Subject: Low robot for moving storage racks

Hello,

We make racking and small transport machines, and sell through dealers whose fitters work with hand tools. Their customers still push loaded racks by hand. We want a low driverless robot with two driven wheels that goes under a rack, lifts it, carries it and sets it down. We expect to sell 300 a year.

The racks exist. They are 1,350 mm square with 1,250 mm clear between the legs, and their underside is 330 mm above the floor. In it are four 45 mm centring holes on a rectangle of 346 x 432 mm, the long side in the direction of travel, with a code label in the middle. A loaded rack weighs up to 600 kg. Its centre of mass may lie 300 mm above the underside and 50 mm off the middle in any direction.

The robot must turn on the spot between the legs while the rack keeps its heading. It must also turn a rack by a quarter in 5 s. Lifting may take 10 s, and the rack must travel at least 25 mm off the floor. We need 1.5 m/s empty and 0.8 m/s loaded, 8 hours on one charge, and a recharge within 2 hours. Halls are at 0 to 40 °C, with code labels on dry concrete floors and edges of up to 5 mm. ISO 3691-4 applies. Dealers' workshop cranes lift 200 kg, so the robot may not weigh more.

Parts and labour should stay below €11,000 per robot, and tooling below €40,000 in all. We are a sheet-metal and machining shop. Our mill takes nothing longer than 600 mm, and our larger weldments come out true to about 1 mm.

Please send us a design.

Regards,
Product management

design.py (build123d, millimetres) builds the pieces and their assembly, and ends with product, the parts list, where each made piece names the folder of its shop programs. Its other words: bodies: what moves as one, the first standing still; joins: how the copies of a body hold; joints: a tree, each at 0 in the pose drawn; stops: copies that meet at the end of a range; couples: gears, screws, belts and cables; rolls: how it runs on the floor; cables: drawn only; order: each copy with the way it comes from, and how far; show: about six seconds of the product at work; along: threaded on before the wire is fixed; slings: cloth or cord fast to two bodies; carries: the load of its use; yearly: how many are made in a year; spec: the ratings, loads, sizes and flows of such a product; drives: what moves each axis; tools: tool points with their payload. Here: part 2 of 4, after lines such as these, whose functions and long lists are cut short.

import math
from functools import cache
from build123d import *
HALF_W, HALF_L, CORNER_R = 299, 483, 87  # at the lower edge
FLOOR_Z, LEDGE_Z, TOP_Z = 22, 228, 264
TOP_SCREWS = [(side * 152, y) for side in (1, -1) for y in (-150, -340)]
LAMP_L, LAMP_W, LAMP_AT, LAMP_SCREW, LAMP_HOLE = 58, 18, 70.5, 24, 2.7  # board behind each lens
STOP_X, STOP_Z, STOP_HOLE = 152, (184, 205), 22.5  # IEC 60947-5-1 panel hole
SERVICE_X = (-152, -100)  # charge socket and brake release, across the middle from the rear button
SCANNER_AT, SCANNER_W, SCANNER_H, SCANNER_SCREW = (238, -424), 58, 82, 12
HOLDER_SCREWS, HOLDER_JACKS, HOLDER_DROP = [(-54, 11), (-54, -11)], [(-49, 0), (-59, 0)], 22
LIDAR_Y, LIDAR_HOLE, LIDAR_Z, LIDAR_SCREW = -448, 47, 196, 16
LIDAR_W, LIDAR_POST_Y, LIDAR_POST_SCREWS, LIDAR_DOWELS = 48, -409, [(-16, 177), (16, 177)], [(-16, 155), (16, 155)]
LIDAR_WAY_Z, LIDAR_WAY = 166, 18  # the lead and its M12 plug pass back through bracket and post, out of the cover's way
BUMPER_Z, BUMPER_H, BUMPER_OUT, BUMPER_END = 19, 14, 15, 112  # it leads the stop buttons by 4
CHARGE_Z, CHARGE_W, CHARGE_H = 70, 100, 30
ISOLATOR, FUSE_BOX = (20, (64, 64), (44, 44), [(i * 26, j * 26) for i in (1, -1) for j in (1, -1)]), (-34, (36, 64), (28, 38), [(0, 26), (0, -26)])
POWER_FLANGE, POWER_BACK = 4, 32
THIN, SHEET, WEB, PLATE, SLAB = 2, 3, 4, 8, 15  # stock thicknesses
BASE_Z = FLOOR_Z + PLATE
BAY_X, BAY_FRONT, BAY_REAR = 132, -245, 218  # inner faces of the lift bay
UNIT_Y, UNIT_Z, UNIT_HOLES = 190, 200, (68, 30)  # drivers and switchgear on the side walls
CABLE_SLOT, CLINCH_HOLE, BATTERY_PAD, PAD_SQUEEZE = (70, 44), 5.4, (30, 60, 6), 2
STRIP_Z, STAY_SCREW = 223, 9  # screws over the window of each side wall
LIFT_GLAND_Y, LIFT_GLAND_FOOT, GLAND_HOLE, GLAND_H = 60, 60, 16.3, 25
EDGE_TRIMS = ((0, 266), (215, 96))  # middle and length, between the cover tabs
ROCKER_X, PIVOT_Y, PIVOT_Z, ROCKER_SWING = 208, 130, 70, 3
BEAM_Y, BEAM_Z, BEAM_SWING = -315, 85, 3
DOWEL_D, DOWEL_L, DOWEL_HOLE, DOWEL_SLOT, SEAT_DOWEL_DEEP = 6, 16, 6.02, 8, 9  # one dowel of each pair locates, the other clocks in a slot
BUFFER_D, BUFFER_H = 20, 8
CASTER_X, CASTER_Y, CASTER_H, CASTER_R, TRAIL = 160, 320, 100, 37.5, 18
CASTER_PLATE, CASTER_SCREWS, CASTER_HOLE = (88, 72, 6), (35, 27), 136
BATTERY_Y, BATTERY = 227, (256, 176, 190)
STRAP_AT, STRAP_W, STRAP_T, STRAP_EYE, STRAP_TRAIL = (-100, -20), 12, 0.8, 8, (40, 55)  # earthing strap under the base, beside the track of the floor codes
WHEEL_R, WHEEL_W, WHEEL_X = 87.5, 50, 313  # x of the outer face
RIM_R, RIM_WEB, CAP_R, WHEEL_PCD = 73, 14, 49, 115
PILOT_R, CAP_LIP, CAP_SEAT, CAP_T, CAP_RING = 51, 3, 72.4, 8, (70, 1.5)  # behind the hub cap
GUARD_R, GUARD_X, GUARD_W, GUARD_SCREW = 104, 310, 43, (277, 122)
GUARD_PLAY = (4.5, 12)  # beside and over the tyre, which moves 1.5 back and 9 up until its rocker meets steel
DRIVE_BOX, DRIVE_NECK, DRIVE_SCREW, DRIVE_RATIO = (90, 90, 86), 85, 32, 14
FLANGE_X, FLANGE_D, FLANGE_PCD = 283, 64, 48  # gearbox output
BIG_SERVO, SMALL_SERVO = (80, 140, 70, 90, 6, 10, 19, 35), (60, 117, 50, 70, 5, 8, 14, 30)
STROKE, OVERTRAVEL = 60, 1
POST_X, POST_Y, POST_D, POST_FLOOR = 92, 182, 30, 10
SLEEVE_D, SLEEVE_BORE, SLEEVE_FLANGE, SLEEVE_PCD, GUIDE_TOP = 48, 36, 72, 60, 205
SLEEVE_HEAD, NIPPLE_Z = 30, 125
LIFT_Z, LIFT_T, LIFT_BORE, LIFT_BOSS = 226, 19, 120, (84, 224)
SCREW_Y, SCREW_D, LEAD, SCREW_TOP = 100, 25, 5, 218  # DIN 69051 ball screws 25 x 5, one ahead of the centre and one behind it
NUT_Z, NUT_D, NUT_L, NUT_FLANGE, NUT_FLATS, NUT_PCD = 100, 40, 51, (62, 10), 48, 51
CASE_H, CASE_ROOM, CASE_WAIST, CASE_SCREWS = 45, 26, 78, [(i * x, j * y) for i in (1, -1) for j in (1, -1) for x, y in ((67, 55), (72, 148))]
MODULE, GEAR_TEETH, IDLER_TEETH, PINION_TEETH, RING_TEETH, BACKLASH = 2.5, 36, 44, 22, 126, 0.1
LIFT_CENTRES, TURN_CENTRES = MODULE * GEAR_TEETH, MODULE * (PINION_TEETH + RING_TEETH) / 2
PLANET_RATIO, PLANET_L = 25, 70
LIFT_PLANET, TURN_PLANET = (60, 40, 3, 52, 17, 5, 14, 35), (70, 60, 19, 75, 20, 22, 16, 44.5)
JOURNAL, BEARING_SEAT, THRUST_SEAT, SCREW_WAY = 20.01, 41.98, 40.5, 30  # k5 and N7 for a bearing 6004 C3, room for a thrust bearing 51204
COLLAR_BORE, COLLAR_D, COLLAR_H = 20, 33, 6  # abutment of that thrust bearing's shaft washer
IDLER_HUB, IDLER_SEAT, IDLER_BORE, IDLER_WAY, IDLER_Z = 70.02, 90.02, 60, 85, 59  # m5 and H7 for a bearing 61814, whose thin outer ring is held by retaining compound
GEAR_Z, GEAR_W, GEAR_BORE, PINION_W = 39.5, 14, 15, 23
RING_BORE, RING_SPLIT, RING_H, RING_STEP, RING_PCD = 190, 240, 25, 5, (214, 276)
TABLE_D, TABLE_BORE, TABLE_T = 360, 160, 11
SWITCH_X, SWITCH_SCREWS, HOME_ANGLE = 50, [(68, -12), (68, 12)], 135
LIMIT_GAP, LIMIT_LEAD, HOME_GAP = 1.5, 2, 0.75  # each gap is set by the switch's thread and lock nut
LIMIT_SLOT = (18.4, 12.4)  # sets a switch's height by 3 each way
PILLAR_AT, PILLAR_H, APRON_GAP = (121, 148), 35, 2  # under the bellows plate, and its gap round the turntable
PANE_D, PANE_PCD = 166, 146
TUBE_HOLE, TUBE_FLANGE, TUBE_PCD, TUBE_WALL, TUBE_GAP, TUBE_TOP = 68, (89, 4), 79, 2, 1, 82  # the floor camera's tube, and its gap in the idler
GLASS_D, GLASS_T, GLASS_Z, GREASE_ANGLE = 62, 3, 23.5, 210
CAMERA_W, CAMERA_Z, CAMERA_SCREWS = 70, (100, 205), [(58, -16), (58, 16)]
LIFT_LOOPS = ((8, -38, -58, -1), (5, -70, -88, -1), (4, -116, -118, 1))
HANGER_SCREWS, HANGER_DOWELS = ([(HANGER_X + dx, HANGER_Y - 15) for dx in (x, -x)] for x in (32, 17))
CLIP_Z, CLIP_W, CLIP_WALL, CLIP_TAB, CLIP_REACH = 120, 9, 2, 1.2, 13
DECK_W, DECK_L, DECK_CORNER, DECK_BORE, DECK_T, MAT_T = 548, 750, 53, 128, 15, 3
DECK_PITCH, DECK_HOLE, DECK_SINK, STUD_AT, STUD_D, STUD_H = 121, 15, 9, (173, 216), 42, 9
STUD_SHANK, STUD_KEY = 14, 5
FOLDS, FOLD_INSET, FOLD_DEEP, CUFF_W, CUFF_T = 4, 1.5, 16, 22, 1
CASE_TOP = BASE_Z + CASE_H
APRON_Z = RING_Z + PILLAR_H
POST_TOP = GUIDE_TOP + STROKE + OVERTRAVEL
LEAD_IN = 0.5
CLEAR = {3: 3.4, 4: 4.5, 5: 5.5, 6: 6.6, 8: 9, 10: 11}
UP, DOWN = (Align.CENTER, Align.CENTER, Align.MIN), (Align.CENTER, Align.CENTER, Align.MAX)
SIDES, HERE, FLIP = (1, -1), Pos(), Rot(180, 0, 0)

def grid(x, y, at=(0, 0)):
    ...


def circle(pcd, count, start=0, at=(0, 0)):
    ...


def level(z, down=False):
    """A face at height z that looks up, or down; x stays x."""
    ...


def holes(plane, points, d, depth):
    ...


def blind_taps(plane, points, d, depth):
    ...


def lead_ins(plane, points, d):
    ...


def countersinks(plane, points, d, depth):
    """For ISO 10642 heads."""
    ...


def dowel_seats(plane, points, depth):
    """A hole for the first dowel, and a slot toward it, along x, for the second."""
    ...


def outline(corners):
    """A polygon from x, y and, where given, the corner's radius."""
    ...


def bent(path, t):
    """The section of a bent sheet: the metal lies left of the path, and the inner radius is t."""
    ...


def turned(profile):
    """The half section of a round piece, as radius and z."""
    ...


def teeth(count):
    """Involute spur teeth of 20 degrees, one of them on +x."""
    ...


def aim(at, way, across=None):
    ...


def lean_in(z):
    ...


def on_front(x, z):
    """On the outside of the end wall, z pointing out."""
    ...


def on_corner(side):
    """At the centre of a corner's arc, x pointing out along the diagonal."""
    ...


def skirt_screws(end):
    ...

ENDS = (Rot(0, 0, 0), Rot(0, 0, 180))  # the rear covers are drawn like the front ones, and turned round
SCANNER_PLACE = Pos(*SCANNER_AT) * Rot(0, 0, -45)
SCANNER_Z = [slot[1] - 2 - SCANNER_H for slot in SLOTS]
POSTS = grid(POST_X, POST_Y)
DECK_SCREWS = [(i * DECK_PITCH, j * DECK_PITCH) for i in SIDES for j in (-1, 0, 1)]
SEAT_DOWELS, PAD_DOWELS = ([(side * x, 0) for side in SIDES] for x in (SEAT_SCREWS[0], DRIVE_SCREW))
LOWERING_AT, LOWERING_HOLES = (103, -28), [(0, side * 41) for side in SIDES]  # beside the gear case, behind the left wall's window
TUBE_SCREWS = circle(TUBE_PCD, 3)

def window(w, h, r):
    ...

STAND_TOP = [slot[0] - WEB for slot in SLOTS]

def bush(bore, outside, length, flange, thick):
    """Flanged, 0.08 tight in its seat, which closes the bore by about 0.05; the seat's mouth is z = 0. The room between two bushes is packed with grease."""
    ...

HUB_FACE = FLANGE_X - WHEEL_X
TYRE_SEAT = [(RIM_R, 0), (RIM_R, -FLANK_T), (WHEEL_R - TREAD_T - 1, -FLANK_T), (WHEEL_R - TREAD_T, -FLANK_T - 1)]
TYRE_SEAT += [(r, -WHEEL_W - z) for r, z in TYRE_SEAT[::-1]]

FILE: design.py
def make_tyre():
    """Polyurethane of 92 Shore A, bonded to the rim in the mould."""
    with BuildPart() as p:
        revolve(turned([*TYRE_SEAT, (WHEEL_R, -WHEEL_W, 1.5), (WHEEL_R, 0, 1.5)]), Axis.Z)
    return p.part


def make_wheel_rim():
    room = RIM_R - 6
    with BuildPart() as p:
        revolve(turned([(CAP_R, 0), *TYRE_SEAT, (room + 1, -WHEEL_W), (room, 1 - WHEEL_W), (room, -RIM_WEB),
                        (PILOT_R + LEAD_IN, -RIM_WEB), (PILOT_R, LEAD_IN - RIM_WEB), (PILOT_R, -CAP_LIP), (CAP_R, -CAP_LIP)]), Axis.Z)
        holes(level(0), circle(WHEEL_PCD, 6), CLEAR[5], RIM_WEB)
        holes(level(0), circle(WHEEL_PCD, 6), 9, 7)
    return p.part


def make_wheel_hub():
    """Sits on the gearbox's output flange, and pilots the rim."""
    pilot, back, flange = PILOT_R - 0.02, HUB_FACE - 4, -RIM_WEB - 12
    with BuildPart() as p:
        revolve(turned([(10, HUB_FACE), (FLANGE_D / 2, HUB_FACE), (FLANGE_D / 2, back + 0.5), (FLANGE_D / 2 + 0.5, back), (40, back), (40, flange), (64.5, flange), (64.5, -RIM_WEB), (pilot, -RIM_WEB),
                        (pilot, -CAP_T - 0.5), (pilot - 0.5, -CAP_T), (CAP_SEAT / 2 + 0.6, -CAP_T), (CAP_SEAT / 2, -CAP_T - 1), (CAP_SEAT / 2, HUB_FACE + 8), (10, HUB_FACE + 8)]), Axis.Z)
        holes(level(HUB_FACE + 8), circle(FLANGE_PCD, 6), CLEAR[8], 8)
        holes(level(-RIM_WEB), circle(WHEEL_PCD, 6), 5, 12)
    return p.part


CAP_GROOVE = (-CAP_T - 2, -CAP_T - 4)


def make_hub_cap():
    """Its flange is caught behind the rim's lip; an O-ring, squeezed by a fifth, keeps it quiet."""
    r, flange, plug, lip, end = CAP_R - 0.6, PILOT_R - 0.3, CAP_SEAT / 2 - 0.08, -CAP_LIP - 0.2, -CAP_T - 5.4
    with BuildPart() as p:
        revolve(turned([(0, 0), (r - 0.4, 0), (r, -0.4), (r, lip), (flange, lip), (flange, -CAP_T), (plug, -CAP_T), (plug, CAP_GROOVE[0]), (CAP_RING[0] / 2, CAP_GROOVE[0]),
                        (CAP_RING[0] / 2, CAP_GROOVE[1]), (plug, CAP_GROOVE[1]), (plug, end + 0.4), (plug - 0.4, end), (0, end)]), Axis.Z)
    return p.part


def make_guard_band():
    """Origin on the axle at the band's outer edge; it stands on two feet."""
    low, toe, inner = BASE_Z - WHEEL_R, GUARD_SCREW[1] + 8, GUARD_R - SHEET
    with BuildPart() as p:
        with BuildSketch(Plane.YZ):
            Circle(GUARD_R)
            Circle(inner, mode=Mode.SUBTRACT)
            split(bisect_by=Plane.XZ, keep=Keep.BOTTOM)
            add(bent([(inner, 0), (inner, low), (toe, low)], SHEET))
            add(bent([(-toe, low), (-inner, low), (-inner, 0)], SHEET))
        extrude(amount=-GUARD_W)
        with Locations((0, 0, low)):
            Box(2 * 17, 3 * toe, 2 * 10, mode=Mode.SUBTRACT)  # the feet stay inside the skirts
        holes(level(low + SHEET), [(GUARD_SCREW[0] - GUARD_X + SHEET, side * GUARD_SCREW[1]) for side in SIDES], CLEAR[5], SHEET)
    return p.part


def make_guard_stay():
    """Ties the top of the wheel guard to the side wall; origin on the wall, level with the band"""
    high = STRIP_Z - WHEEL_R - GUARD_R
    with BuildPart() as p:
        extrude(Plane.XZ * bent([(0, high + 8), (0, 0), (GUARD_X - GUARD_W / 2 - SHEET - BAY_X - WEB, 0)], SHEET), STAY_SCREW + 7, both=True)
        holes(Plane.YZ.offset(SHEET), [(side * STAY_SCREW, high) for side in SIDES], CLEAR[4], SHEET)
    return p.part


def make_guard_ring():
    with BuildPart() as p:
        with BuildSketch():
            Circle(GUARD_R)
            SlotOverall(2 * (WHEEL_R + GUARD_PLAY[1]), 2 * (WHEEL_R + GUARD_PLAY[0]), rotation=90, mode=Mode.SUBTRACT)
            split(bisect_by=Plane.XZ.offset(WHEEL_R - FLOOR_Z), keep=Keep.BOTTOM)
        extrude(amount=SHEET)
    return p.part


# ================================================================ lift
POST_Z = BASE_Z + POST_FLOOR
POST_L = POST_TOP - POST_Z
GUIDE_FLANGE = 2
SLEEVE_ENDS = (CASE_TOP + OVERTRAVEL + GUIDE_FLANGE - LIFT_Z, GUIDE_TOP - GUIDE_FLANGE - LIFT_Z)
CARRIER_L = LIFT_Z - NUT_Z - NUT_FLANGE[1]
BEARING_Z = BASE_Z + CASE_ROOM
THRUST_Z = CASE_TOP - 2
COLLAR_Z = THRUST_Z + 14
GEAR_SEAT = (GEAR_Z, BEARING_Z - 0.2)  # 0.2 of end play under the radial bearing
KEY_Z, KEY_L = sum(GEAR_SEAT) / 2, 14
WASHER_T = 6
SCREWS = [(0, -SCREW_Y), (0, SCREW_Y)]
LIFT_PINION = (0, -SCREW_Y - LIFT_CENTRES)
LIFT_BOX_SCREWS, TURN_SCREWS = circle(LIFT_PLANET[3], 4, 45, LIFT_PINION), circle(TURN_PLANET[3], 4, 45, (0, TURN_CENTRES))
SWITCH_TAPS = [(x, y + at[1]) for at in SCREWS for x, y in SWITCH_SCREWS]
GREASE_AT = circle(MODULE * IDLER_TEETH, 1, GREASE_ANGLE)[0]  # over the idler's teeth, which carry the grease on to the other gears
HOME_AT = circle(RING_PCD[1], 1, HOME_ANGLE)[0]
RING_DOWELS = circle(RING_PCD[0], 2)
NIPPLE_FACE = Plane.YZ.offset(SLEEVE_D / 2)


def make_guide_post():
    r = POST_D / 2
    with BuildPart() as p:
        revolve(turned([(0, 0), (r - 1, 0), (r, 1), (r, POST_L - 1), (r - 1, POST_L), (0, POST_L)]), Axis.Z)
        blind_taps(level(0, True), [(0, 0)], 8, 18)
        blind_taps(level(POST_L), [(0, 0)], 8, 18)
    return p.part


def make_end_washer():
    """Upper stop on each post; the gear case is the lower one."""
    with BuildPart() as p:
        Cylinder(19, WASHER_T, align=UP)
        chamfer(p.edges().filter_by(GeomType.CIRCLE).sort_by(Axis.Z)[-1], 0.5)
        countersinks(level(WASHER_T), [(0, 0)], 8, WASHER_T)
    return p.part


def make_guide_sleeve():
    """The lift plate lies on z = 0. The room for the end washer ends inside the head, and a cone leads the head into the tube."""
    low, high = SLEEVE_ENDS
    a, b, f, head = SLEEVE_BORE / 2, SLEEVE_D / 2, SLEEVE_FLANGE / 2, -SLEEVE_HEAD
    with BuildPart() as p:
        revolve(turned([(a, low + LEAD_IN), (a + LEAD_IN, low), (b, low), (b, head - 16), (b + 3, head - 7), (f, head + 2), (f, 0), (b - 0.02, 0), (b - 0.02, 3.5), (b - 0.5, 4), (21, 4), (21, high),
                        (a + 0.5, high), (a, high - 0.5)]), Axis.Z)
        blind_taps(level(0), circle(SLEEVE_PCD, 4, 45), 6, 15)
        holes(NIPPLE_FACE, [(0, NIPPLE_Z - LIFT_Z)], 6, b - a + 2)
    return p.part


def make_thrust_collar():
    """Pressed on to a ball screw up to its thread, it widens that shoulder to the abutment of 32 that a thrust bearing 51204 asks."""
    with BuildPart() as p:
        Cylinder(COLLAR_D / 2, COLLAR_H, align=UP)
        holes(level(COLLAR_H), [(0, 0)], COLLAR_BORE, COLLAR_H)
        chamfer(p.edges().filter_by(GeomType.CIRCLE).group_by(Axis.Z)[-1], LEAD_IN)
    return p.part


def make_guide_bush():
    return bush(POST_D + 0.14, SLEEVE_BORE, 25, 40, GUIDE_FLANGE)


def case_corners():
    """The left half, from the nose to the bay in the tail that the turn motor dips into."""
    x, y, nose, tail = POST_X + 28, POST_Y + 28, BAY_FRONT + 1.5, TURN_CENTRES - SMALL_SERVO[0] / 2 - 1.5
    return [(34, nose, 30), (66, -y, 12), (x, -y, 27), (x, -150, 20), (CASE_WAIST, -118, 20), (CASE_WAIST, 118, 20), (x, 150, 20), (x, y, 27), (64, y, 6), (64, tail, 12)]


def case_outline():
    return outline(case_corners() + [(-x, y, r) for x, y, r in case_corners()[::-1]])


def gear_room(count):
    return MODULE * (count / 2 + 1) + 2


def case_room():
    """Round the pinion, both screw gears and the idler."""
    with BuildSketch() as s:
        with Locations(LIFT_PINION, *SCREWS):
            Circle(gear_room(GEAR_TEETH))
        Circle(gear_room(IDLER_TEETH))
        fillet([v for v in s.vertices() if 1 < abs(v.X) < 40], 12)
    return s.sketch.face()


def make_gear_case():
    """The lift's one datum: it holds the four posts, both screws, the idler and the gearbox. The base and the camera tube shut its gear room."""
    top, roof = level(CASE_H), level(CASE_ROOM, True)
    with BuildPart() as p:
        extrude(case_outline(), CASE_H)
        extrude(case_room(), CASE_ROOM, mode=Mode.SUBTRACT)
        holes(roof, [(x, -y) for x, y in SCREWS], BEARING_SEAT, 12)
        lead_ins(roof, SCREWS, BEARING_SEAT)
        for points, d, depth in ((SCREWS, THRUST_SEAT, CASE_TOP - THRUST_Z), ([(0, 0)], IDLER_SEAT, CASE_TOP - IDLER_Z), ([LIFT_PINION], LIFT_PLANET[1], CASE_H), (POSTS, POST_D + 0.02, CASE_H - POST_FLOOR)):
            holes(top, points, d, depth)
            lead_ins(top, points, d)
        holes(top, SCREWS, SCREW_WAY, CASE_H)
        holes(top, [(0, 0)], IDLER_WAY, CASE_H)
        countersinks(level(0, True), POSTS, 8, POST_FLOOR)
        holes(top, LIFT_BOX_SCREWS, CLEAR[5], CASE_H - CASE_ROOM)
        holes(level(CASE_ROOM + 5.5), LIFT_BOX_SCREWS, 9, 5.5)
        holes(top, CASE_SCREWS, CLEAR[6], CASE_H)
        holes(top, CASE_SCREWS, 11, 7)
        blind_taps(top, SWITCH_TAPS + CAMERA_SCREWS, 5, 10)
        blind_taps(top, [GREASE_AT], 6, 8)
        holes(top, [GREASE_AT], 5, CASE_H - CASE_ROOM)
    return p.part


def make_camera_tube():
    """Its flange lies on the base at z = 0. It runs up through the idler and holds the floor window, so that no grit reaches gears or lens, and no grease the floor."""
    low, seat, top, (flange, thick) = FLOOR_Z + 1 - BASE_Z, GLASS_Z + GLASS_T - BASE_Z, TUBE_TOP - BASE_Z, TUBE_FLANGE
    spigot, glass, neck = TUBE_HOLE / 2 - 0.25, GLASS_D / 2 + 0.2, IDLER_BORE / 2 - TUBE_GAP
    with BuildPart() as p:
        revolve(turned([(glass, low), (spigot - LEAD_IN, low), (spigot, low + LEAD_IN), (spigot, 0), (flange / 2, 0), (flange / 2, thick), (neck, thick), (neck, top - 1), (neck - 1, top),
                        (neck - TUBE_WALL, top), (neck - TUBE_WALL, 1), (glass - 2, 1), (glass - 2, seat), (glass, seat)]), Axis.Z)
        holes(level(thick), TUBE_SCREWS, CLEAR[4], thick)
    return p.part


def make_floor_window():
    with BuildPart() as p:
        Cylinder(GLASS_D / 2, GLASS_T, align=UP)
    return p.part


def make_nut_carrier():
    """Its top is not piloted: it finds its place on the screw before it is tightened."""
    a, b = NUT_D / 2, NUT_FLANGE[0] / 2
    with BuildPart() as p:
        revolve(turned([(a + 0.5, 0), (b, 0), (b, CARRIER_L), (a, CARRIER_L), (a, 0.5)]), Axis.Z)
        blind_taps(level(0, True), circle(NUT_PCD, 4, 45), 6, 17)
        blind_taps(level(CARRIER_L), circle(NUT_PCD, 4, 45), 6, 17)
    return p.part


KEYWAY = (5, 2.3)  # DIN 6885, for shafts of 12 to 17
GEAR_HUB_L, LIFT_HUB_L = GEAR_SEAT[1] - GEAR_Z, CASE_TOP - LIFT_PLANET[5] - GEAR_Z


def keyed_gear(count, width, bore, length):
    """Teeth from z = 0, a hub above them, and the keyway on +x."""
    with BuildPart() as p:
        extrude(teeth(count), width)
        Cylinder(13, length, align=UP)
        holes(level(length), [(0, 0)], bore, length)
        lead_ins(level(length), [(0, 0)], bore)
        Box(bore / 2 + KEYWAY[1], KEYWAY[0], length, align=(Align.MIN, Align.CENTER, Align.MIN), mode=Mode.SUBTRACT)
    return p.part


def make_screw_gear():
    return keyed_gear(GEAR_TEETH, GEAR_W, GEAR_BORE, GEAR_HUB_L)


def make_lift_pinion():
    return keyed_gear(GEAR_TEETH, GEAR_W, LIFT_PLANET[6], LIFT_HUB_L)


def make_turn_pinion():
    return keyed_gear(PINION_TEETH, PINION_W, TURN_PLANET[6], PINION_W)


IDLER_SHOULDER = IDLER_Z - GEAR_Z
IDLER_GROOVE = (67, IDLER_SHOULDER + 10.1, IDLER_SHOULDER + 12.75)  # DIN 471, 70 x 2.5


def make_idler_gear():
    """Keeps both screws in step; the floor camera looks through it."""
    b, (groove, low, high) = IDLER_HUB / 2, IDLER_GROOVE
    top = high + 5.5
    with BuildPart() as p:
        extrude(teeth(IDLER_TEETH), GEAR_W)
        revolve(turned([(0, GEAR_W), (37, GEAR_W), (37, IDLER_SHOULDER), (b, IDLER_SHOULDER), (b, low), (groove / 2, low), (groove / 2, high), (b, high), (b, top - LEAD_IN), (b - LEAD_IN, top), (0, top)]), Axis.Z)
        holes(level(top), [(0, 0)], IDLER_BORE, top)
    return p.part


# Each switch sees the leading edge of a nut's steel flange just before the end of the stroke, and stays on up to the hard stop; the encoder gives the rest.
LIMIT_Z = (NUT_Z + LIMIT_LEAD, NUT_Z + NUT_FLANGE[1] + STROKE - LIMIT_LEAD)


def make_switch_bracket():
    """At the front nut it holds both limit switches, at the rear nut the safety switch."""
    with BuildPart() as p:
        extrude(Plane.XZ * bent([(SWITCH_X, LIMIT_Z[1] - CASE_TOP + 16), (SWITCH_X, 0), (77, 0)], SHEET), 20, both=True)
        holes(level(SHEET), SWITCH_SCREWS, CLEAR[5], SHEET)
        with BuildSketch(Plane.YZ.offset(SWITCH_X)):
            with Locations(*[(0, z - CASE_TOP) for z in LIMIT_Z]):
                SlotOverall(*LIMIT_SLOT, rotation=90)
        extrude(amount=SHEET, mode=Mode.SUBTRACT)
    return p.part


SLEEVE_SCREWS = [q for post in POSTS for q in circle(SLEEVE_PCD, 4, 45, post)]
CARRIER_SCREWS = [q for at in SCREWS for q in circle(NUT_PCD, 4, 45, at)]
RING_SCREWS = [circle(pcd, 8, 22.5) for pcd in RING_PCD]
PANE_SCREWS = circle(PANE_PCD, 3, 90)
PILLARS = grid(*PILLAR_AT)


def make_lift_plate():
    """Faced on both sides, for the slewing ring and the guides."""
    r = SLEEVE_FLANGE / 2
    with BuildPart() as p:
        with BuildSketch():
            RectangleRounded(2 * (POST_X + r), 2 * (POST_Y + r), r)
            with Locations((0, LIFT_BOSS[1] - 20)):
                RectangleRounded(LIFT_BOSS[0], 40, 5)  # round the turn gearbox
            Circle(LIFT_BORE / 2, mode=Mode.SUBTRACT)
            with Locations((0, LIFT_PINION[1] - 4)):
                RectangleRounded(76, 76, 8, mode=Mode.SUBTRACT)  # round the lift motor
        extrude(amount=LIFT_T)
        top = level(LIFT_T)
        holes(top, POSTS, SLEEVE_D, LIFT_T)
        holes(top, [(0, TURN_CENTRES)], TURN_PLANET[1], LIFT_T)
        lead_ins(level(0, True), POSTS, SLEEVE_D)
        lead_ins(level(0, True), [(0, -TURN_CENTRES)], TURN_PLANET[1])
        for points, d, head, deep in ((SLEEVE_SCREWS, 6, 10.5, 7), (CARRIER_SCREWS, 6, 10.5, 7), (TURN_SCREWS, 5, 9, 5.5)):
            holes(top, points, CLEAR[d], LIFT_T)
            holes(top, points, head, deep)
        holes(top, RING_SCREWS[0], 8, LIFT_T)
        holes(top, RING_DOWELS, DOWEL_D, 10)
        blind_taps(top, PANE_SCREWS + PILLARS, 4, 9)
        holes(top, [HOME_AT], 12, LIFT_T)
        blind_taps(level(0, True), [(x, -y) for x, y in HANGER_SCREWS], 4, 9)
        holes(level(0, True), [(x, -y) for x, y in HANGER_DOWELS], DOWEL_D, 10)
    return p.part


def make_camera_window():
    """Over the upward camera; it keeps dirt and fingers out of the lift bay."""
    with BuildPart() as p:
        Cylinder(PANE_D / 2, SHEET, align=UP)
        holes(level(SHEET), PANE_SCREWS, CLEAR[5], SHEET)
    return p.part


# ================================================================ deck
def make_turntable_plate():
    with BuildPart() as p:
        with BuildSketch():
            Circle(TABLE_D / 2)
            Circle(TABLE_BORE / 2, mode=Mode.SUBTRACT)
        extrude(amount=TABLE_T)
        countersinks(level(TABLE_T), RING_SCREWS[1], 8, TABLE_T)
        holes(level(TABLE_T), DECK_SCREWS, 8, TABLE_T)
    return p.part


def deck_outline(inset=0):
    x, y, corner = DECK_W / 2 - inset, DECK_L / 2 - inset, DECK_CORNER - inset * (2 - math.sqrt(2))
    half = [(x - corner, -y), (x, corner - y), (x, y - corner), (x - corner, y)]
    return outline(half + [(-x, y) for x, y in half[::-1]])


def deck_plan():
    with BuildSketch() as s:
        add(deck_outline())
        Circle(DECK_BORE / 2, mode=Mode.SUBTRACT)
    return s.sketch.face()


def make_deck():
    with BuildPart() as p:
        extrude(deck_plan(), DECK_T)
        holes(level(DECK_T), DECK_SCREWS, CLEAR[8], DECK_T)
        holes(level(DECK_T), DECK_SCREWS, DECK_HOLE, DECK_SINK)
        holes(level(DECK_T), grid(*STUD_AT), 10, DECK_T)
    return p.part


def make_deck_mat():
    with BuildPart() as p:
        extrude(deck_plan(), MAT_T)
        holes(level(MAT_T), DECK_SCREWS, DECK_HOLE, MAT_T)
        holes(level(MAT_T), grid(*STUD_AT), 19, MAT_T)
    return p.part


def make_deck_stud():
    """A low cone that centres the rack; its neck passes the mat and seats on the deck. It is tightened from below, with thread lock."""
    r, end = STUD_D / 2, -MAT_T - STUD_SHANK
    with BuildPart() as p:
        revolve(turned([(0, STUD_H), (3, STUD_H), (r, 1.5), (r, 0), (9, 0), (9, -MAT_T), (3.9, -MAT_T), (3.9, -MAT_T - 3), (5, -MAT_T - 3), (5, end + 1), (4, end), (0, end)]), Axis.Z)
        holes(level(end, True), [(0, 0)], STUD_KEY, STUD_KEY + 2)
        with BuildSketch(level(end)):
            RegularPolygon(STUD_KEY / 2, 6, major_radius=False)
        extrude(amount=STUD_KEY, mode=Mode.SUBTRACT)
    return p.part


def make_bellows_plate():
    """Rises with the lift and carries the bellows; the deck turns 3 above it."""
    with BuildPart() as p:
        with BuildSketch():
            add(deck_outline(FOLD_INSET))
            Circle(TABLE_D / 2 + APRON_GAP, mode=Mode.SUBTRACT)
        extrude(amount=SHEET)
        countersinks(level(SHEET), PILLARS, 4, SHEET)
    return p.part


def make_bellows():
    """Folded. Its eight webs of 16 open to 36 degrees at full stroke; each cuff is held by hook-and-loop tape."""
    high, cloth = APRON_Z - TOP_Z, 4
    steps = [(CUFF_T + (high - 2 * CUFF_T) * k / (2 * FOLDS), FOLD_INSET + FOLD_DEEP * (k % 2)) for k in range(2 * FOLDS + 1)]
    with BuildPart() as p:
        loft([level(z) * deck_outline(inset) for z, inset in steps], ruled=True)
        loft([level(z) * deck_outline(inset + cloth) for z, inset in steps], ruled=True, mode=Mode.SUBTRACT)
        for z in (0, high - CUFF_T):
            with BuildSketch(level(z)):
                add(deck_outline(FOLD_INSET))
                add(deck_outline(FOLD_INSET + CUFF_W), mode=Mode.SUBTRACT)
            extrude(amount=CUFF_T)
    return p.part

# ================================================================ bought drives
def servo_case(frame):
    """Flange face on z = 0; behind it stator, brake and encoder, with the plugs on +y."""
    square, length, pilot, pcd, screw, flange, shaft, out = frame
    with BuildPart() as p:
        extrude(window(square, square, 5), -flange)
        with BuildSketch(level(-flange)) as s:
            Rectangle(square, square)
            chamfer(s.vertices(), 0.3 * square)
        extrude(amount=flange + 24 - length)
        Cylinder(0.42 * square, length, align=DOWN)
        Cylinder(pilot / 2 - 0.01, 3, align=UP)
        with Locations((0, square / 2 + 4, 45 - length), (0, square / 2 + 2, 14 - length)):
            Box(24, 20, 18)
        holes(level(0), circle(pcd, 4, 45), CLEAR[screw], flange)
        holes(level(3), [(0, 0)], shaft + 0.06, length - 8)
        holes(level(-flange - 8), [(0, 0)], 0.55 * square + 1, 0.42 * length + 2)
    return p.part


def servo_rotor(frame):
    square, length, pilot, pcd, screw, flange, shaft, out = frame
    with BuildPart() as p:
        with Locations((0, 0, out)):
            Cylinder(shaft / 2, out + length - 12, align=DOWN)
        with Locations((0, 0, -flange - 9)):
            Cylinder(0.275 * square, 0.42 * length, align=DOWN)
    return p.part


def clamp_screw(frame):
    """Across the slit of a gearbox's clamping hub, from the motor's flange face."""
    return aim((frame[6] / 2 + 4.6, 4, 9.2), (0, 1, 0))


def input_shaft(frame, reach):
    """A gearbox's slit clamping hub and first pinion, from the motor's flange face."""
    r, out, screw = frame[6] / 2, frame[7], Plane(clamp_screw(frame))
    with BuildPart() as p:
        revolve(turned([(r, 4.5), (r + 11.5, 4.5), (r + 11.5, 14), (r + 4, 14), (r + 4, out + 3), (7, out + 3), (7, reach), (0, reach), (0, out + 1), (r, out + 1)]), Axis.Z)
        Box(r + 12, 1.5, out - 4, align=(Align.MIN, Align.CENTER, Align.MIN), mode=Mode.SUBTRACT)
        holes(screw.offset(20), [(0, 0)], 7.4, 20)
        holes(screw, [(0, 0)], CLEAR[4], 4)
        holes(screw, [(0, 0)], 4, 20)
    return p.part


def motor_socket(place, frame, reach):
    """Pilot, room for the clamping hub, tapped holes, and a hole on either side for the hub's screw."""
    square, length, pilot, pcd, screw, flange, shaft, out = frame
    for d, depth in ((pilot, 4), (shaft + 24, 14.2), (shaft + 8.06, out + 3.2), (14.06, reach + 1)):
        holes(Plane(place * FLIP), [(0, 0)], d, depth)
    holes(Plane(place * FLIP), circle(pcd, 4, 45), screw, 12)
    for turn in ENDS:
        holes(Plane(place * turn * clamp_screw(frame)).offset(square / 2), [(0, 0)], 7.6, square / 2)


def make_drive_motor():
    return servo_case(BIG_SERVO)


def make_drive_motor_rotor():
    return servo_rotor(BIG_SERVO)


def make_axis_motor():
    return servo_case(SMALL_SERVO)


def make_axis_motor_rotor():
    return servo_rotor(SMALL_SERVO)


def make_drive_input():
    return input_shaft(BIG_SERVO, DRIVE_NECK - 26)


def make_planetary_input():
    return input_shaft(SMALL_SERVO, 43)


def make_drive_gearbox():
    """Output along +x, motor on -y; tapped above and below, so that it serves on either side."""
    wide, long, high = DRIVE_BOX
    nose = FLANGE_X - ROCKER_X - 10
    with BuildPart() as p:
        extrude(window(wide, long, 8), high / 2, both=True)
        with BuildSketch(Plane.XZ):
            Circle(36)
        extrude(amount=DRIVE_NECK)
        extrude(Plane.XZ.offset(DRIVE_NECK) * window(BIG_SERVO[0], BIG_SERVO[0], 5), -15)
        with BuildSketch(Plane.YZ):
            Circle(41)
        extrude(amount=nose)
        holes(Plane.YZ.offset(nose), [(0, 0)], 50.06, nose + 38)
        holes(Plane.YZ.offset(-9), [(0, 0)], 72, 14)
        motor_socket(aim((0, -DRIVE_NECK, 0), (0, 1, 0), (-1, 0, 0)), BIG_SERVO, DRIVE_NECK - 25)
        for down in (False, True):
            holes(level(-high / 2 if down else high / 2, down), grid(DRIVE_SCREW, DRIVE_SCREW), 8, 14)
            dowel_seats(level(-high / 2 if down else high / 2, down), PAD_DOWELS, 7)
    return p.part


def make_drive_output():
    """In the wheel's frame: flange, shaft and crown wheel."""
    mid, f = ROCKER_X - WHEEL_X, FLANGE_D / 2 - 0.01
    with BuildPart() as p:
        revolve(turned([(0, HUB_FACE), (f, HUB_FACE), (f, HUB_FACE - 9.5), (25, HUB_FACE - 9.5), (25, mid - 9.2), (35, mid - 9.2), (35, mid - 22.8), (25, mid - 22.8), (25, mid - 37), (0, mid - 37)]), Axis.Z)
        holes(level(HUB_FACE), circle(FLANGE_PCD, 6), 8, 9.5)
    return p.part


def planetary_case(size):
    """Output face on z = 0, motor face on z = -PLANET_L."""
    frame, pilot, high, pcd, shoulder = size[:5]
    with BuildPart() as p:
        Cylinder(30, PLANET_L, align=DOWN)
        if pcd > frame:
            extrude(window(frame, frame, 5), -14)
        Cylinder(pilot / 2 - 0.01, high, align=UP)
        extrude(level(-PLANET_L) * window(SMALL_SERVO[0], SMALL_SERVO[0], 5), 14)
        holes(level(high), [(0, 0)], shoulder + 0.06, high + 13)
        holes(level(-12), [(0, 0)], 42, PLANET_L - 47)
        motor_socket(Pos(0, 0, -PLANET_L), SMALL_SERVO, 36)
        holes(level(0), circle(pcd, 4, 45), 5, 12)
    return p.part


def planetary_output(size):
    """Planet carrier and shaft, with its key on +x."""
    shoulder, seat, shaft, end = size[4:]
    r = shaft / 2 - 0.005
    with BuildPart() as p:
        revolve(turned([(0, end), (r - LEAD_IN, end), (r, end - LEAD_IN), (r, seat), (shoulder / 2, seat), (shoulder / 2, -12.2), (20, -12.2), (20, 35.2 - PLANET_L),
                        (7.1, 35.2 - PLANET_L), (7.1, 43.5 - PLANET_L), (0, 43.5 - PLANET_L)]), Axis.Z)
        with BuildSketch(Plane.YZ):
            with Locations((0, (seat + end) / 2)):
                SlotOverall(end - seat - 2.5, 4.98, rotation=90)
        extrude(amount=shaft / 2 + 2)
        holes(level(end), [(0, 0)], 5, 13)
    return p.part


def make_lift_gearbox():
    return planetary_case(LIFT_PLANET)


def make_lift_output():
    return planetary_output(LIFT_PLANET)


def make_turn_gearbox():
    """Its tapered roller bearings lie in the long pilot, right under the pinion."""
    return planetary_case(TURN_PLANET)


def make_turn_output():
    return planetary_output(TURN_PLANET)


def make_ball_screw():
    """z as in the robot. Ordered with its end machined: gear seat, keyseat, journal and tapped hole."""
    g, j, r, low, collar = GEAR_BORE / 2 - 0.01, JOURNAL / 2, SCREW_D / 2, GEAR_SEAT[0] + 0.3, COLLAR_Z + COLLAR_H
    with BuildPart() as p:
        revolve(turned([(0, low), (g - 0.5, low), (g, low + 0.5), (g, GEAR_SEAT[1]), (j - 0.5, GEAR_SEAT[1]), (j, GEAR_SEAT[1] + 0.5), (j, collar), (r, collar), (r, SCREW_TOP - 1), (r - 1, SCREW_TOP), (0, SCREW_TOP)]), Axis.Z)
        holes(level(low, True), [(0, 0)], 5, 13)
        with BuildSketch(Plane.YZ.offset(GEAR_BORE / 2 - 3)):  # DIN 6885 keyseat
            with Locations((0, KEY_Z)):
                SlotOverall(KEY_L, KEYWAY[0], rotation=90)
        extrude(amount=5, mode=Mode.SUBTRACT)
    return p.part


def make_ball_nut():
    with BuildPart() as p:
        with BuildSketch():
            Circle(NUT_FLANGE[0] / 2)
            Rectangle(NUT_FLANGE[0] + 2, NUT_FLATS, mode=Mode.INTERSECT)
        extrude(amount=NUT_FLANGE[1])
        Cylinder(NUT_D / 2 - 0.02, NUT_L, align=UP)
        holes(level(NUT_L), [(0, 0)], SCREW_D + 0.06, NUT_L)
        holes(level(NUT_FLANGE[1]), circle(NUT_PCD, 4, 45), CLEAR[6], NUT_FLANGE[1])
    return p.part


def make_slewing_inner():
    """Ordered with two dowel holes, and with a tapped hole for the home flag in the outer ring."""
    a, b = RING_BORE / 2, RING_SPLIT / 2 - 0.05
    with BuildPart() as p:
        revolve(turned([(a, 0), (b, 0), (b, 10), (b + 5, 15), (b, 20), (b, RING_H), (a, RING_H)]), Axis.Z)
        holes(level(RING_H), RING_SCREWS[0], CLEAR[8], RING_H)
        holes(level(RING_H), RING_SCREWS[0], 14, 9)
        dowel_seats(level(0, True), RING_DOWELS, 9)
    return p.part


def make_slewing_outer():
    b, top = RING_SPLIT / 2, RING_STEP + RING_H
    with BuildPart() as p:
        extrude(level(RING_STEP) * teeth(RING_TEETH), RING_H - 3)
        with Locations((0, 0, RING_STEP)):
            Cylinder(150, RING_H, align=UP)
        revolve(turned([(0, 0), (b, 0), (b, 10), (b + 5, 15), (b, 20), (b, top), (0, top)]), Axis.Z, mode=Mode.SUBTRACT)
        holes(level(top), RING_SCREWS[1], 8, 16)
        holes(level(RING_STEP + 12), [HOME_AT], 5, 12)
    return p.part


def ring(bore, outside, z0, z1):
    with BuildPart() as p:
        revolve(turned([(bore / 2, z0), (outside / 2, z0), (outside / 2, z1), (bore / 2, z1)]), Axis.Z)
    return p.part


def make_bearing_inner():
    return ring(20, 27, 0, 12)


def make_bearing_outer():
    return ring(27.1, 42, 0, 12)


def make_idler_inner():
    return ring(70, 77, 0, 10)


def make_idler_outer():
    return ring(77.1, 90, 0, 10)


def make_idler_clip():
    with BuildPart() as p:
        add(ring(IDLER_GROOVE[0], 78, 0, 2.5))
        Box(40, 6, 2.5, align=(Align.MIN, Align.CENTER, Align.MIN), mode=Mode.SUBTRACT)
    return p.part


def make_thrust_seat():
    return ring(22, 40, 0, 10)


def make_thrust_washer():
    return ring(20, 40, 10, 14)


def make_earthing_strap():
    """Trails on the floor and leads off the charge that the wheels gather; its screw sits in a bare thread of the base. Origin on the floor under that screw."""
    top = FLOOR_Z - STRAP_T
    with BuildPart() as p:
        extrude(Plane.YZ * bent([(-STRAP_EYE, top), (STRAP_EYE, top), *[(y, 0) for y in STRAP_TRAIL]], STRAP_T), STRAP_W / 2, both=True)
        holes(level(FLOOR_Z), [(0, 0)], CLEAR[4], STRAP_T)
    return p.part


def make_grease_nipple():
    with BuildPart() as p:
        revolve(turned([(0, -5), (3, -5), (3, 0), (2.4, 0), (2.4, 5), (3.25, 6), (2, 8), (0, 8)]), Axis.Z)
        with BuildSketch():
            RegularPolygon(3.5, 6, major_radius=False)
        extrude(amount=3)
    return p.part


def make_pillar():
    with BuildPart() as p:
        with BuildSketch():
            RegularPolygon(4, 6, major_radius=False)
        extrude(amount=PILLAR_H)
        Cylinder(2, 8, align=DOWN)
        holes(level(PILLAR_H), [(0, 0)], 4, 10)
    return p.part


def make_gear_washer():
    return ring(5.3, 20, 0, 2)


def make_standoff():
    return ring(3, 4.2, 0, 10)


def make_clinch_nut():
    with BuildPart() as p:
        revolve(turned([(2, -0.9), (CLINCH_HOLE / 2, -0.9), (CLINCH_HOLE / 2, 0), (3.95, 0), (3.95, 2), (2, 2)]), Axis.Z)
    return p.part


def make_cap_ring():
    with BuildPart() as p:
        Torus(sum(CAP_RING) / 2, CAP_RING[1] / 2)
    return p.part


def make_battery_pad():
    """At its free thickness."""
    with BuildPart() as p:
        Box(*BATTERY_PAD, align=DOWN)
    return p.part


def make_key():
    with BuildPart() as p:
        with BuildSketch():
            SlotOverall(KEY_L, KEYWAY[0])
        extrude(amount=KEYWAY[0])
    return p.part


# ================================================================ bought casters: origin on the floor under the swivel
RACE_Z = CASTER_H - CASTER_PLATE[2]


def make_caster_plate():
    with BuildPart() as p:
        extrude(level(RACE_Z) * window(*CASTER_PLATE[:2], 9), CASTER_PLATE[2])
        revolve(turned([(0, RACE_Z), (12, RACE_Z), (12, RACE_Z - 9), (18, RACE_Z - 9), (18, RACE_Z - 13), (0, RACE_Z - 13)]), Axis.Z)
        holes(level(CASTER_H), grid(*CASTER_SCREWS), CLEAR[8], CASTER_PLATE[2])
    return p.part


def make_caster_fork():
    with BuildPart() as p:
        revolve(turned([(12.04, RACE_Z - 0.05), (31, RACE_Z - 0.05), (33, RACE_Z - 4), (33, RACE_Z - 12), (30, RACE_Z - 16), (0, RACE_Z - 16), (0, RACE_Z - 13.1), (18.1, RACE_Z - 13.1),
                        (18.1, RACE_Z - 8.95), (12.04, RACE_Z - 8.95)]), Axis.Z)
        extrude(Plane.YZ * outline([(-24, RACE_Z - 15), (TRAIL - 12, CASTER_R - 13, 9), (TRAIL + 14, CASTER_R - 13, 9), (26, RACE_Z - 15)]), 5, both=True)
        holes(Plane.YZ.offset(5), [(TRAIL, CASTER_R)], 12.06, 10)
    return p.part


def make_caster_wheel():
    """Twin wheels on one axle, about z."""
    half = [(6, 5.2), (11, 5.2), (11, 6.5), (CASTER_R, 6.5, 3), (CASTER_R, 26, 3), (28, 26), (26, 23), (12, 23), (12, 26), (0, 26)]
    with BuildPart() as p:
        revolve(turned(half + [(r, -z, *rest) for r, z, *rest in half[::-1]]), Axis.Z)
    return p.part


def make_buffer():
    with BuildPart() as p:
        Cylinder(BUFFER_D / 2, BUFFER_H, align=UP)
        Cylinder(3, 7, align=DOWN)
    return p.part


# ================================================================ bought electrics
def boxed(length, width, height, screws, plugs=(), fins=0):
    """A unit on a 3 mm foot, held by M4 screws; plugs: x, y, length, width, on its top."""
    with BuildPart() as p:
        extrude(window(max(length, *(2 * abs(x) + 14 for x, y in screws)), max(width, *(2 * abs(y) + 14 for x, y in screws)), 3), 3)
        extrude(window(length, width, 4), height)
        for x, y, a, b in plugs:
            with Locations((x, y, height)):
                Box(a, b, 8, align=UP)
        if fins:
            with Locations((0, 0, height)), GridLocations(7, 0, fins, 1):
                Box(2, width / 2.5, 6, align=UP)
        holes(level(3), screws, CLEAR[4], 3)
    return p.part


def make_servo_driver():
    return boxed(120, 76, 28, grid(*UNIT_HOLES), [(0, 28, 108, 12), (0, -28, 108, 12)], 14)


def make_converter():
    return boxed(120, 76, 28, grid(*UNIT_HOLES), [(-30, 28, 30, 12), (30, 28, 30, 12)], 14)


UNIT_COLUMN = [(0, side * UNIT_HOLES[1]) for side in SIDES]


def make_contactor():
    return boxed(56, 46, 44, UNIT_COLUMN, [(-18, 0, 14, 42), (18, 0, 14, 42), (0, 0, 10, 16)])


def flanged(unit):
    """A unit that goes into a panel from the front; its shrouded terminals lie behind z = 0."""
    at, flange, body, screws = unit
    with BuildPart() as p:
        extrude(window(*flange, 4), POWER_FLANGE)
        extrude(window(*body, 6), -POWER_BACK)
        holes(level(POWER_FLANGE), screws, CLEAR[4], POWER_FLANGE)
    return p.part


def make_main_switch():
    """Its knob ends 4 behind the bumper, and takes a padlock when it is off."""
    with BuildPart() as p:
        add(flanged(ISOLATOR))
        with BuildSketch(level(POWER_FLANGE)):
            Circle(25)
        extrude(amount=4)
        with BuildSketch(level(POWER_FLANGE)):
            SlotOverall(48, 12, rotation=90)
        extrude(amount=18)
        holes(Plane.YZ.offset(6), [(13, POWER_FLANGE + 11)], 7, 12)
    return p.part


def make_fuse_holder():
    """Both fuses come out with its cap."""
    with BuildPart() as p:
        add(flanged(FUSE_BOX))
        extrude(level(POWER_FLANGE) * window(*FUSE_BOX[2], 4), 12)
    return p.part


def make_lowering_relay():
    return boxed(42, 66, 42, LOWERING_HOLES, [(0, 22, 34, 14), (0, -22, 34, 14), (0, 0, 34, 10)])


def make_precharge_relay():
    return boxed(44, 46, 32, UNIT_COLUMN, [(-14, 0, 10, 30), (14, 0, 10, 30), (0, 0, 10, 16)])


def make_brake_resistor():
    return boxed(80, 28, 26, [(48, 0), (-48, 0)], [(-30, 0, 12, 12)])


def make_charge_relay():
    return boxed(56, 44, 32, [(36, 0), (-36, 0)], [(-18, 0, 12, 20), (18, 0, 12, 20), (0, 0, 10, 16)])


def make_computer():
    return boxed(96, 104, 48, grid(35, 60), [(0, 42, 84, 12), (0, -42, 84, 12)], 12)


def make_safety_controller():
    return boxed(42, 104, 62, [(0, 60), (0, -60)], [(0, 30, 34, 30), (0, -30, 34, 30)])


def make_radio():
    with BuildPart() as p:
        add(boxed(80, 44, 22, [(48, 0), (-48, 0)], [(0, 10, 18, 14)]))
        with Locations((30, -10, 22), (-30, -10, 22)):
            Cylinder(4, 38, align=UP)  # antennas
    return p.part


def make_speaker():
    with BuildPart() as p:
        extrude(window(90, 20, 5), 3)
        revolve(turned([(0, 10), (26, 0), (30, 0), (30, 8), (17, 18), (17, 28), (0, 28)]), Axis.Z)
        holes(level(3), [(38, 0), (-38, 0)], CLEAR[4], 3)
    return p.part


def make_battery():
    with BuildPart() as p:
        extrude(window(*BATTERY[:2], 6), BATTERY[2])
        with Locations(*[(x, 28 - BATTERY[1] / 2, BATTERY[2]) for x in (40, -40)]):
            Box(30, 40, 16, align=UP)  # load plug and charge plug
        extrude(Plane.XZ.offset(-60) * bent([(55, BATTERY[2]), (55, BATTERY[2] + 26), (-55, BATTERY[2] + 26), (-55, BATTERY[2])], 5), 12)
    return p.part


CONTACTS_AT, CONTACT_Z = [(24, 0), (-24, 0)], 13.5


def make_charge_plate():
    """Its foot is moulded into the insulator."""
    with BuildPart() as p:
        extrude(window(38, 22, 2), 4)
        revolve(turned([(0, 0), (3, 0), (3, -5), (6, -5), (6, -7), (0, -7)]), Axis.Z)
    return p.part


def make_charge_block():
    """The insulator, with its back on z = 0."""
    plates = each(make_charge_plate(), spots(HERE, CONTACTS_AT, CONTACT_Z))
    with BuildPart() as p:
        extrude(window(CHARGE_W, CHARGE_H, 4), 15)
        add(plates, mode=Mode.SUBTRACT)
        holes(level(0, True), [(40, 0), (-40, 0)], 4, 10)
    return p.part


def make_camera():
    """Looks along -z from z = 0."""
    with BuildPart() as p:
        extrude(level(6) * window(CAMERA_W, CAMERA_W, 8), 40)
        revolve(turned([(0, 3), (9, 3), (9, 0), (14, 0), (14, 4), (20, 4), (20, 2), (30, 2), (30, 6), (0, 6)]), Axis.Z)  # lens and ring light
        with Locations((-CAMERA_W / 2, 0, 25)):
            Cylinder(7, 16, rotation=(0, 90, 0))  # M12 socket, with 89 free before it for the plug
        holes(Plane.YZ.offset(CAMERA_W / 2), [(18, 25), (-18, 25)], 4, 9)
    return p.part


SCANNER_BODY = 63
SCANNER_TAPS = [(STAND_TOP[0] - HOLDER_DROP - SCANNER_Z[0], side * SCANNER_SCREW) for side in SIDES]


def make_scanner():
    with BuildPart() as p:
        extrude(window(SCANNER_W, SCANNER_W, 7), SCANNER_BODY)
        with Locations((SCANNER_W / 2, 0, SCANNER_BODY - 12)):
            Box(2, 34, 12, mode=Mode.SUBTRACT)  # status display
        holes(level(0, True), [(10, 0)], 12, 3)  # its lead is plugged in before it is lowered through the skirt
        holes(Plane.ZY.offset(SCANNER_W / 2), SCANNER_TAPS, 4, 9)
    return p.part


def make_scanner_window():
    with BuildPart() as p:
        revolve(turned([(0, SCANNER_BODY), (44, SCANNER_BODY), (46, SCANNER_BODY + 2), (36, SCANNER_H), (0, SCANNER_H)]), Axis.Z)
    return p.part


LIDAR_NECK = LEDGE_Z - LIDAR_Z


def make_lidar():
    with BuildPart() as p:
        extrude(window(LIDAR_W + 2, LIDAR_W, 8), 26)
        Cylinder(21.5, LIDAR_NECK, align=UP)
        holes(level(0, True), [(0, 0)], 12, 3)  # socket
        holes(level(0, True), [(side * LIDAR_SCREW, 0) for side in SIDES], 4, 9)
    return p.part


def make_lidar_window():
    with BuildPart() as p:
        with Locations((0, 0, LIDAR_NECK)):
            Sphere(18.5, arc_size1=0, align=UP)
        split(bisect_by=level(LIDAR_NECK + 14.5), keep=Keep.BOTTOM)
    return p.part


def make_lidar_bezel():
    return ring(37.1, 43, LIDAR_NECK, LIDAR_NECK + 1)


def make_lidar_cap():
    with BuildPart() as p:
        revolve(turned([(0, LIDAR_NECK + 14.5), (11.5, LIDAR_NECK + 14.5), (7, LIDAR_NECK + 17.5, 12), (0, LIDAR_NECK + 17.5)]), Axis.Z)
    return p.part


def proximity(reach):
    """M12 x 1, with its lock nut's face on z = 0; it senses toward -z."""
    with BuildPart() as p:
        with Locations((0, 0, -reach)):
            Cylinder(6, 42, align=UP)
        with BuildSketch():
            RegularPolygon(8.5, 6, major_radius=False)
        extrude(amount=4)
    return p.part


FLAG_H = 2.75
LIMIT_REACH, HOME_REACH = SWITCH_X + SHEET - NUT_FLANGE[0] / 2 - LIMIT_GAP, LIFT_T + RING_STEP - FLAG_H - HOME_GAP


def make_limit_switch():
    return proximity(LIMIT_REACH)


def make_switch_nut():
    return nut(12, 17, 4)


def make_home_switch():
    return proximity(HOME_REACH)


CONTROL_BACK, STOP_BACK = 32, 42


def control(thread, back, face):
    """A panel part: its bezel bears on z = 0, its contact block lies behind."""
    with BuildPart() as p:
        revolve(turned([(0, -back), (thread / 2 - 2, -back), (thread / 2 - 2, -14), (thread / 2, -14), (thread / 2, 0), *face]), Axis.Z)
    return p.part


def make_service_socket():
    return control(19, CONTROL_BACK, [(13, 0), (13, 3.5, 1.5), (0, 4)])


def make_start_button():
    return control(19, CONTROL_BACK, [(13, 0), (13, 3), (11, 4), (11, 15), (0, 15)])


def make_start_lens():
    with BuildPart() as p:
        revolve(turned([(0, 15), (11, 15), (11, 17, 1), (0, 17)]), Axis.Z)
    return p.part


def make_reset_button():
    return control(19, CONTROL_BACK, [(13, 0), (13, 2), (10, 3), (9.5, 2), (0, 2.5)])


def make_stop_button():
    return control(22, STOP_BACK, [(16.5, 0), (16.5, 3), (13, 4.5), (0, 4.5)])


def make_charge_socket():
    return control(22, CONTROL_BACK, [(14, 0), (14, 3), (12.5, 3), (12.5, 9, 1.5), (0, 9)])


def make_brake_release():
    with BuildPart() as p:
        add(control(22, STOP_BACK, [(15, 0), (15, 3), (12, 5), (0, 5)]))
        with Locations((0, 0, 5)):
            Box(2, 9, 4, align=DOWN, mode=Mode.SUBTRACT)  # keyhole
    return p.part


def make_selector_switch():
    with BuildPart() as p:
        add(control(19, CONTROL_BACK, [(13, 0), (13, 2), (11, 4), (0, 4)]))
        with BuildSketch(level(4)):
            SlotOverall(20, 6, rotation=-60)
        extrude(amount=10)
    return p.part


def make_stop_head():
    with BuildPart() as p:
        revolve(turned([(0, 4.5), (14, 4.5), (17.5, 6), (17.5, 13, 2), (12, 13.5), (11.5, 13), (0, 13.5)]), Axis.Z)
    return p.part


def nut(bore, flats, high):
    with BuildPart() as p:
        with BuildSketch():
            RegularPolygon(flats / 2, 6, major_radius=False)
            Circle(bore / 2, mode=Mode.SUBTRACT)
        extrude(amount=high)
    return p.part


def make_stop_nut():
    return nut(22, 27, 5)


def make_panel_nut():
    return nut(19, 23, 4)


def make_gland():
    """M16 x 1.5, drawn open; its seal closes on cables of 4 to 10."""
    with BuildPart() as p:
        revolve(turned([(5, -8), (8, -8), (8, 0), (7.6, 0), (7.6, 5.5), (10.6, 5.5), (10.6, 19), (7.6, GLAND_H), (5, GLAND_H)]), Axis.Z)
        add(nut(10, 19, 3.5))
    return p.part


def make_motor_gland():
    """M20 x 1.5, drawn open; its seal closes on cables of 7 to 13."""
    with BuildPart() as p:
        revolve(turned([(6.5, -9), (10, -9), (10, 0), (9.6, 0), (9.6, 6), (13, 6), (13, 21), (9.6, 28), (6.5, 28)]), Axis.Z)
        add(nut(13, 24, 4))
    return p.part


def make_motor_gland_nut():
    return nut(20, 26, 6)


def make_gland_nut():
    return nut(16, 22, 5)


def cable_clip(d):
    """Rubber-lined P-clip, drawn shut on its cable, which runs along y; its tab lies on z = 0, toward +x."""
    r, reach = d / 2 + CLIP_WALL, d / 2 + CLIP_REACH
    with BuildPart() as p:
        with BuildSketch(Plane.XZ):
            Rectangle(reach + CLIP_W / 2, CLIP_TAB, align=(Align.MIN, Align.MIN))
            with Locations((0, r)):
                Circle(r)
                Circle(d / 2, mode=Mode.SUBTRACT)
        extrude(amount=CLIP_W / 2, both=True)
        holes(level(CLIP_TAB), [(reach, 0)], CLEAR[4], CLIP_TAB)
    return p.part


def make_motor_cable_clip():
    return cable_clip(LIFT_LOOPS[0][0])


def make_encoder_cable_clip():
    return cable_clip(LIFT_LOOPS[1][0])


def make_home_cable_clip():
    return cable_clip(LIFT_LOOPS[2][0])


def edge_trim(length):
    """A channel along y, over an edge that lies on z = 0."""
    with BuildPart() as p:
        with Locations((0, 0, 1)):
            Box(WEB + 2, length, 6, align=DOWN)
        Box(WEB, length, 5, align=DOWN, mode=Mode.SUBTRACT)
    return p.part


def make_long_edge_trim():
    return edge_trim(EDGE_TRIMS[0][1])


def make_short_edge_trim():
    return edge_trim(EDGE_TRIMS[1][1])


def make_grommet():
    """The wall lies from z = -WEB to 0."""
    with BuildPart() as p:
        for z, high, grow in ((-WEB - 1.5, 1.5, 1.6), (-WEB, WEB, 0), (0, 1.5, 5)):
            with BuildSketch(level(z)):
                SlotOverall(CABLE_SLOT[0] + grow, CABLE_SLOT[1] + grow)
                SlotOverall(CABLE_SLOT[0] - 4, CABLE_SLOT[1] - 4, mode=Mode.SUBTRACT)
            extrude(amount=high)
    return p.part


def make_lidar_grommet():
    """The post lies below z = 0, the bracket above."""
    r = LIDAR_WAY / 2
    with BuildPart() as p:
        revolve(turned([(r - 1.2, -PLATE - 1.5), (r, -PLATE - 1.5), (r + 0.6, -PLATE), (r, -PLATE), (r, WEB), (r + 2, WEB), (r + 2, WEB + 1.5), (r - 1.2, WEB + 1.5)]), Axis.Z)
    return p.part


def bumper_section():
    """Out from the skirt, and z."""
    top = BUMPER_Z + BUMPER_H
    return outline([(0.02 - lean_in(BUMPER_Z), BUMPER_Z), (BUMPER_OUT, BUMPER_Z, 6), (BUMPER_OUT, top, 6), (0.02 - lean_in(top), top)])


def make_bumper():
    x, y = HALF_W - CORNER_R, HALF_L - CORNER_R
    flank = Plane.XZ.offset(y) * Pos(HALF_W, 0) * bumper_section()
    with BuildPart() as p:
        extrude(flank, y - BUMPER_END, dir=(0, 1, 0))
        revolve(flank, Axis((x, -y, 0), (0, 0, -1)), 90)
        extrude(Plane((0, -HALF_L, 0), x_dir=(0, -1, 0), z_dir=(-1, 0, 0)) * bumper_section(), x, dir=(1, 0, 0))
        mirror(about=Plane.YZ)
    return p.part


def make_bumper_cap():
    with BuildPart() as p:
        extrude(Plane.XZ * bumper_section(), 3, both=True)
    return p.part


# ================================================================ standard screws
def screw(d, length, head, key, top):
    with BuildPart() as p:
        revolve(turned([(0, -length), (d / 2 - 0.5, -length), (d / 2, 0.5 - length), *head, (0, top)]), Axis.Z)
        with BuildSketch(level(top)):
            RegularPolygon(key / 2, 6, major_radius=False)
        extrude(amount=-0.35 * d, mode=Mode.SUBTRACT)
    return p.part


@cache
def cap_screw(d, length):
    r, key = {3: (2.75, 2.5), 4: (3.5, 3), 5: (4.25, 4), 6: (5, 5), 8: (6.5, 6)}[d]
    return screw(d, length, [(d / 2, 0), (r, 0), (r, d)], key, d)


@cache
def button_screw(d, length):
    return screw(d, length, [(d / 2, 0), (0.95 * d, 0), (0.95 * d, 0.08 * d), (0.72 * d, 0.38 * d), (0.4 * d, 0.55 * d)], 0.6 * d, 0.55 * d)


@cache
def countersunk_screw(d, length):
    return screw(d, length, [(d / 2, -0.62 * d), (1.12 * d, 0)], 0.625 * d, 0)


def make_set_screw():
    return screw(6, 10, [(3, 0)], 3, 0)


def make_levelling_screw():
    return screw(4, 6, [(2, 0)], 2, 0)


def make_tapping_screw():
    return screw(2.2, 9.5, [(1.1, 0), (2.1, 0), (2.1, 1), (1.4, 1.8)], 1.5, 1.8)


def make_dowel():
    with BuildPart() as p:
        Cylinder(DOWEL_D / 2, DOWEL_L, align=UP)
        chamfer(p.edges().filter_by(GeomType.CIRCLE), 0.6)
    return p.part


# ================================================================ places
WHEELS = [Pos(side * WHEEL_X, 0, WHEEL_R) * Rot(0, side * 90, 0) for side in SIDES]
DRIVE_BOXES = [Pos(side * ROCKER_X, 0, WHEEL_R) * Rot(0, 90 - side * 90, 0) for side in SIDES]
DRIVE_MOTORS = [aim((side * ROCKER_X, -DRIVE_NECK, WHEEL_R), (0, 1, 0), (-1, 0, 0)) for side in SIDES]
SEATS = [Pos(ROCKER_X, PIVOT_Y, BASE_Z), Pos(-ROCKER_X, PIVOT_Y, BASE_Z) * Rot(0, 0, 180), Pos(0, BEAM_Y, BASE_Z + SLAB) * Rot(0, 0, -90)]
PIVOTS = [seat * Pos(0, 0, PIVOT_Z - BASE_Z) * Rot(0, 90, 0) for seat in SEATS]
LIFT_BOX = Pos(*LIFT_PINION, CASE_TOP) * FLIP
TURN_BOX = Pos(0, TURN_CENTRES, LIFT_Z) * Rot(0, 0, 90)
AXIS_MOTORS = [box * Pos(0, 0, -PLANET_L) for box in (LIFT_BOX, TURN_BOX)]
CLAMP_SCREWS = [motor * clamp_screw(frame) for motors, frame in ((DRIVE_MOTORS, BIG_SERVO), (AXIS_MOTORS, SMALL_SERVO)) for motor in motors]
OUTPUTS = [LIFT_BOX * Rot(0, 0, 180 / GEAR_TEETH), TURN_BOX]  # a tooth of each wheel stands in a gap of the next
SHAFT_ENDS = [*[shaft * Pos(0, 0, size[7] + 0.5) for shaft, size in zip(OUTPUTS, (LIFT_PLANET, TURN_PLANET))], *[Pos(*at, GEAR_Z) * FLIP for at in SCREWS]]
SLEEVES = [Pos(x, y, LIFT_Z) * ENDS[x < 0] for x, y in POSTS]
LIFT_SWITCHES = [aim((SWITCH_X + SHEET, y, z), (1, 0, 0)) for y, z in ((-SCREW_Y, LIMIT_Z[0]), (-SCREW_Y, LIMIT_Z[1]), (SCREW_Y, LIMIT_Z[0]))]
HOLDERS = [end * Pos(0, 0, z) * SCANNER_PLACE for end, z in zip(ENDS, STAND_TOP)]
SERVICE = [ENDS[1] * on_front(x, STOP_Z[1]) for x in SERVICE_X]
SKIRT_SCREWS = [ENDS[end] * place for end in (0, 1) for place in skirt_screws(end)]
COVER_SCREWS = [end * Pos(x, y, TOP_Z) for end in ENDS for x, y in TOP_SCREWS]
CORNERS = [end * on_corner(side) for end in ENDS for side in SIDES]
LAMPS = [corner * Plane.YZ.offset(LAMP_AT).location for corner in CORNERS]
SCANNERS = [end * Pos(0, 0, z) * SCANNER_PLACE for end, z in zip(ENDS, SCANNER_Z)]
STOPS = [end * on_front(STOP_X, z) for end, z in zip(ENDS, STOP_Z)]
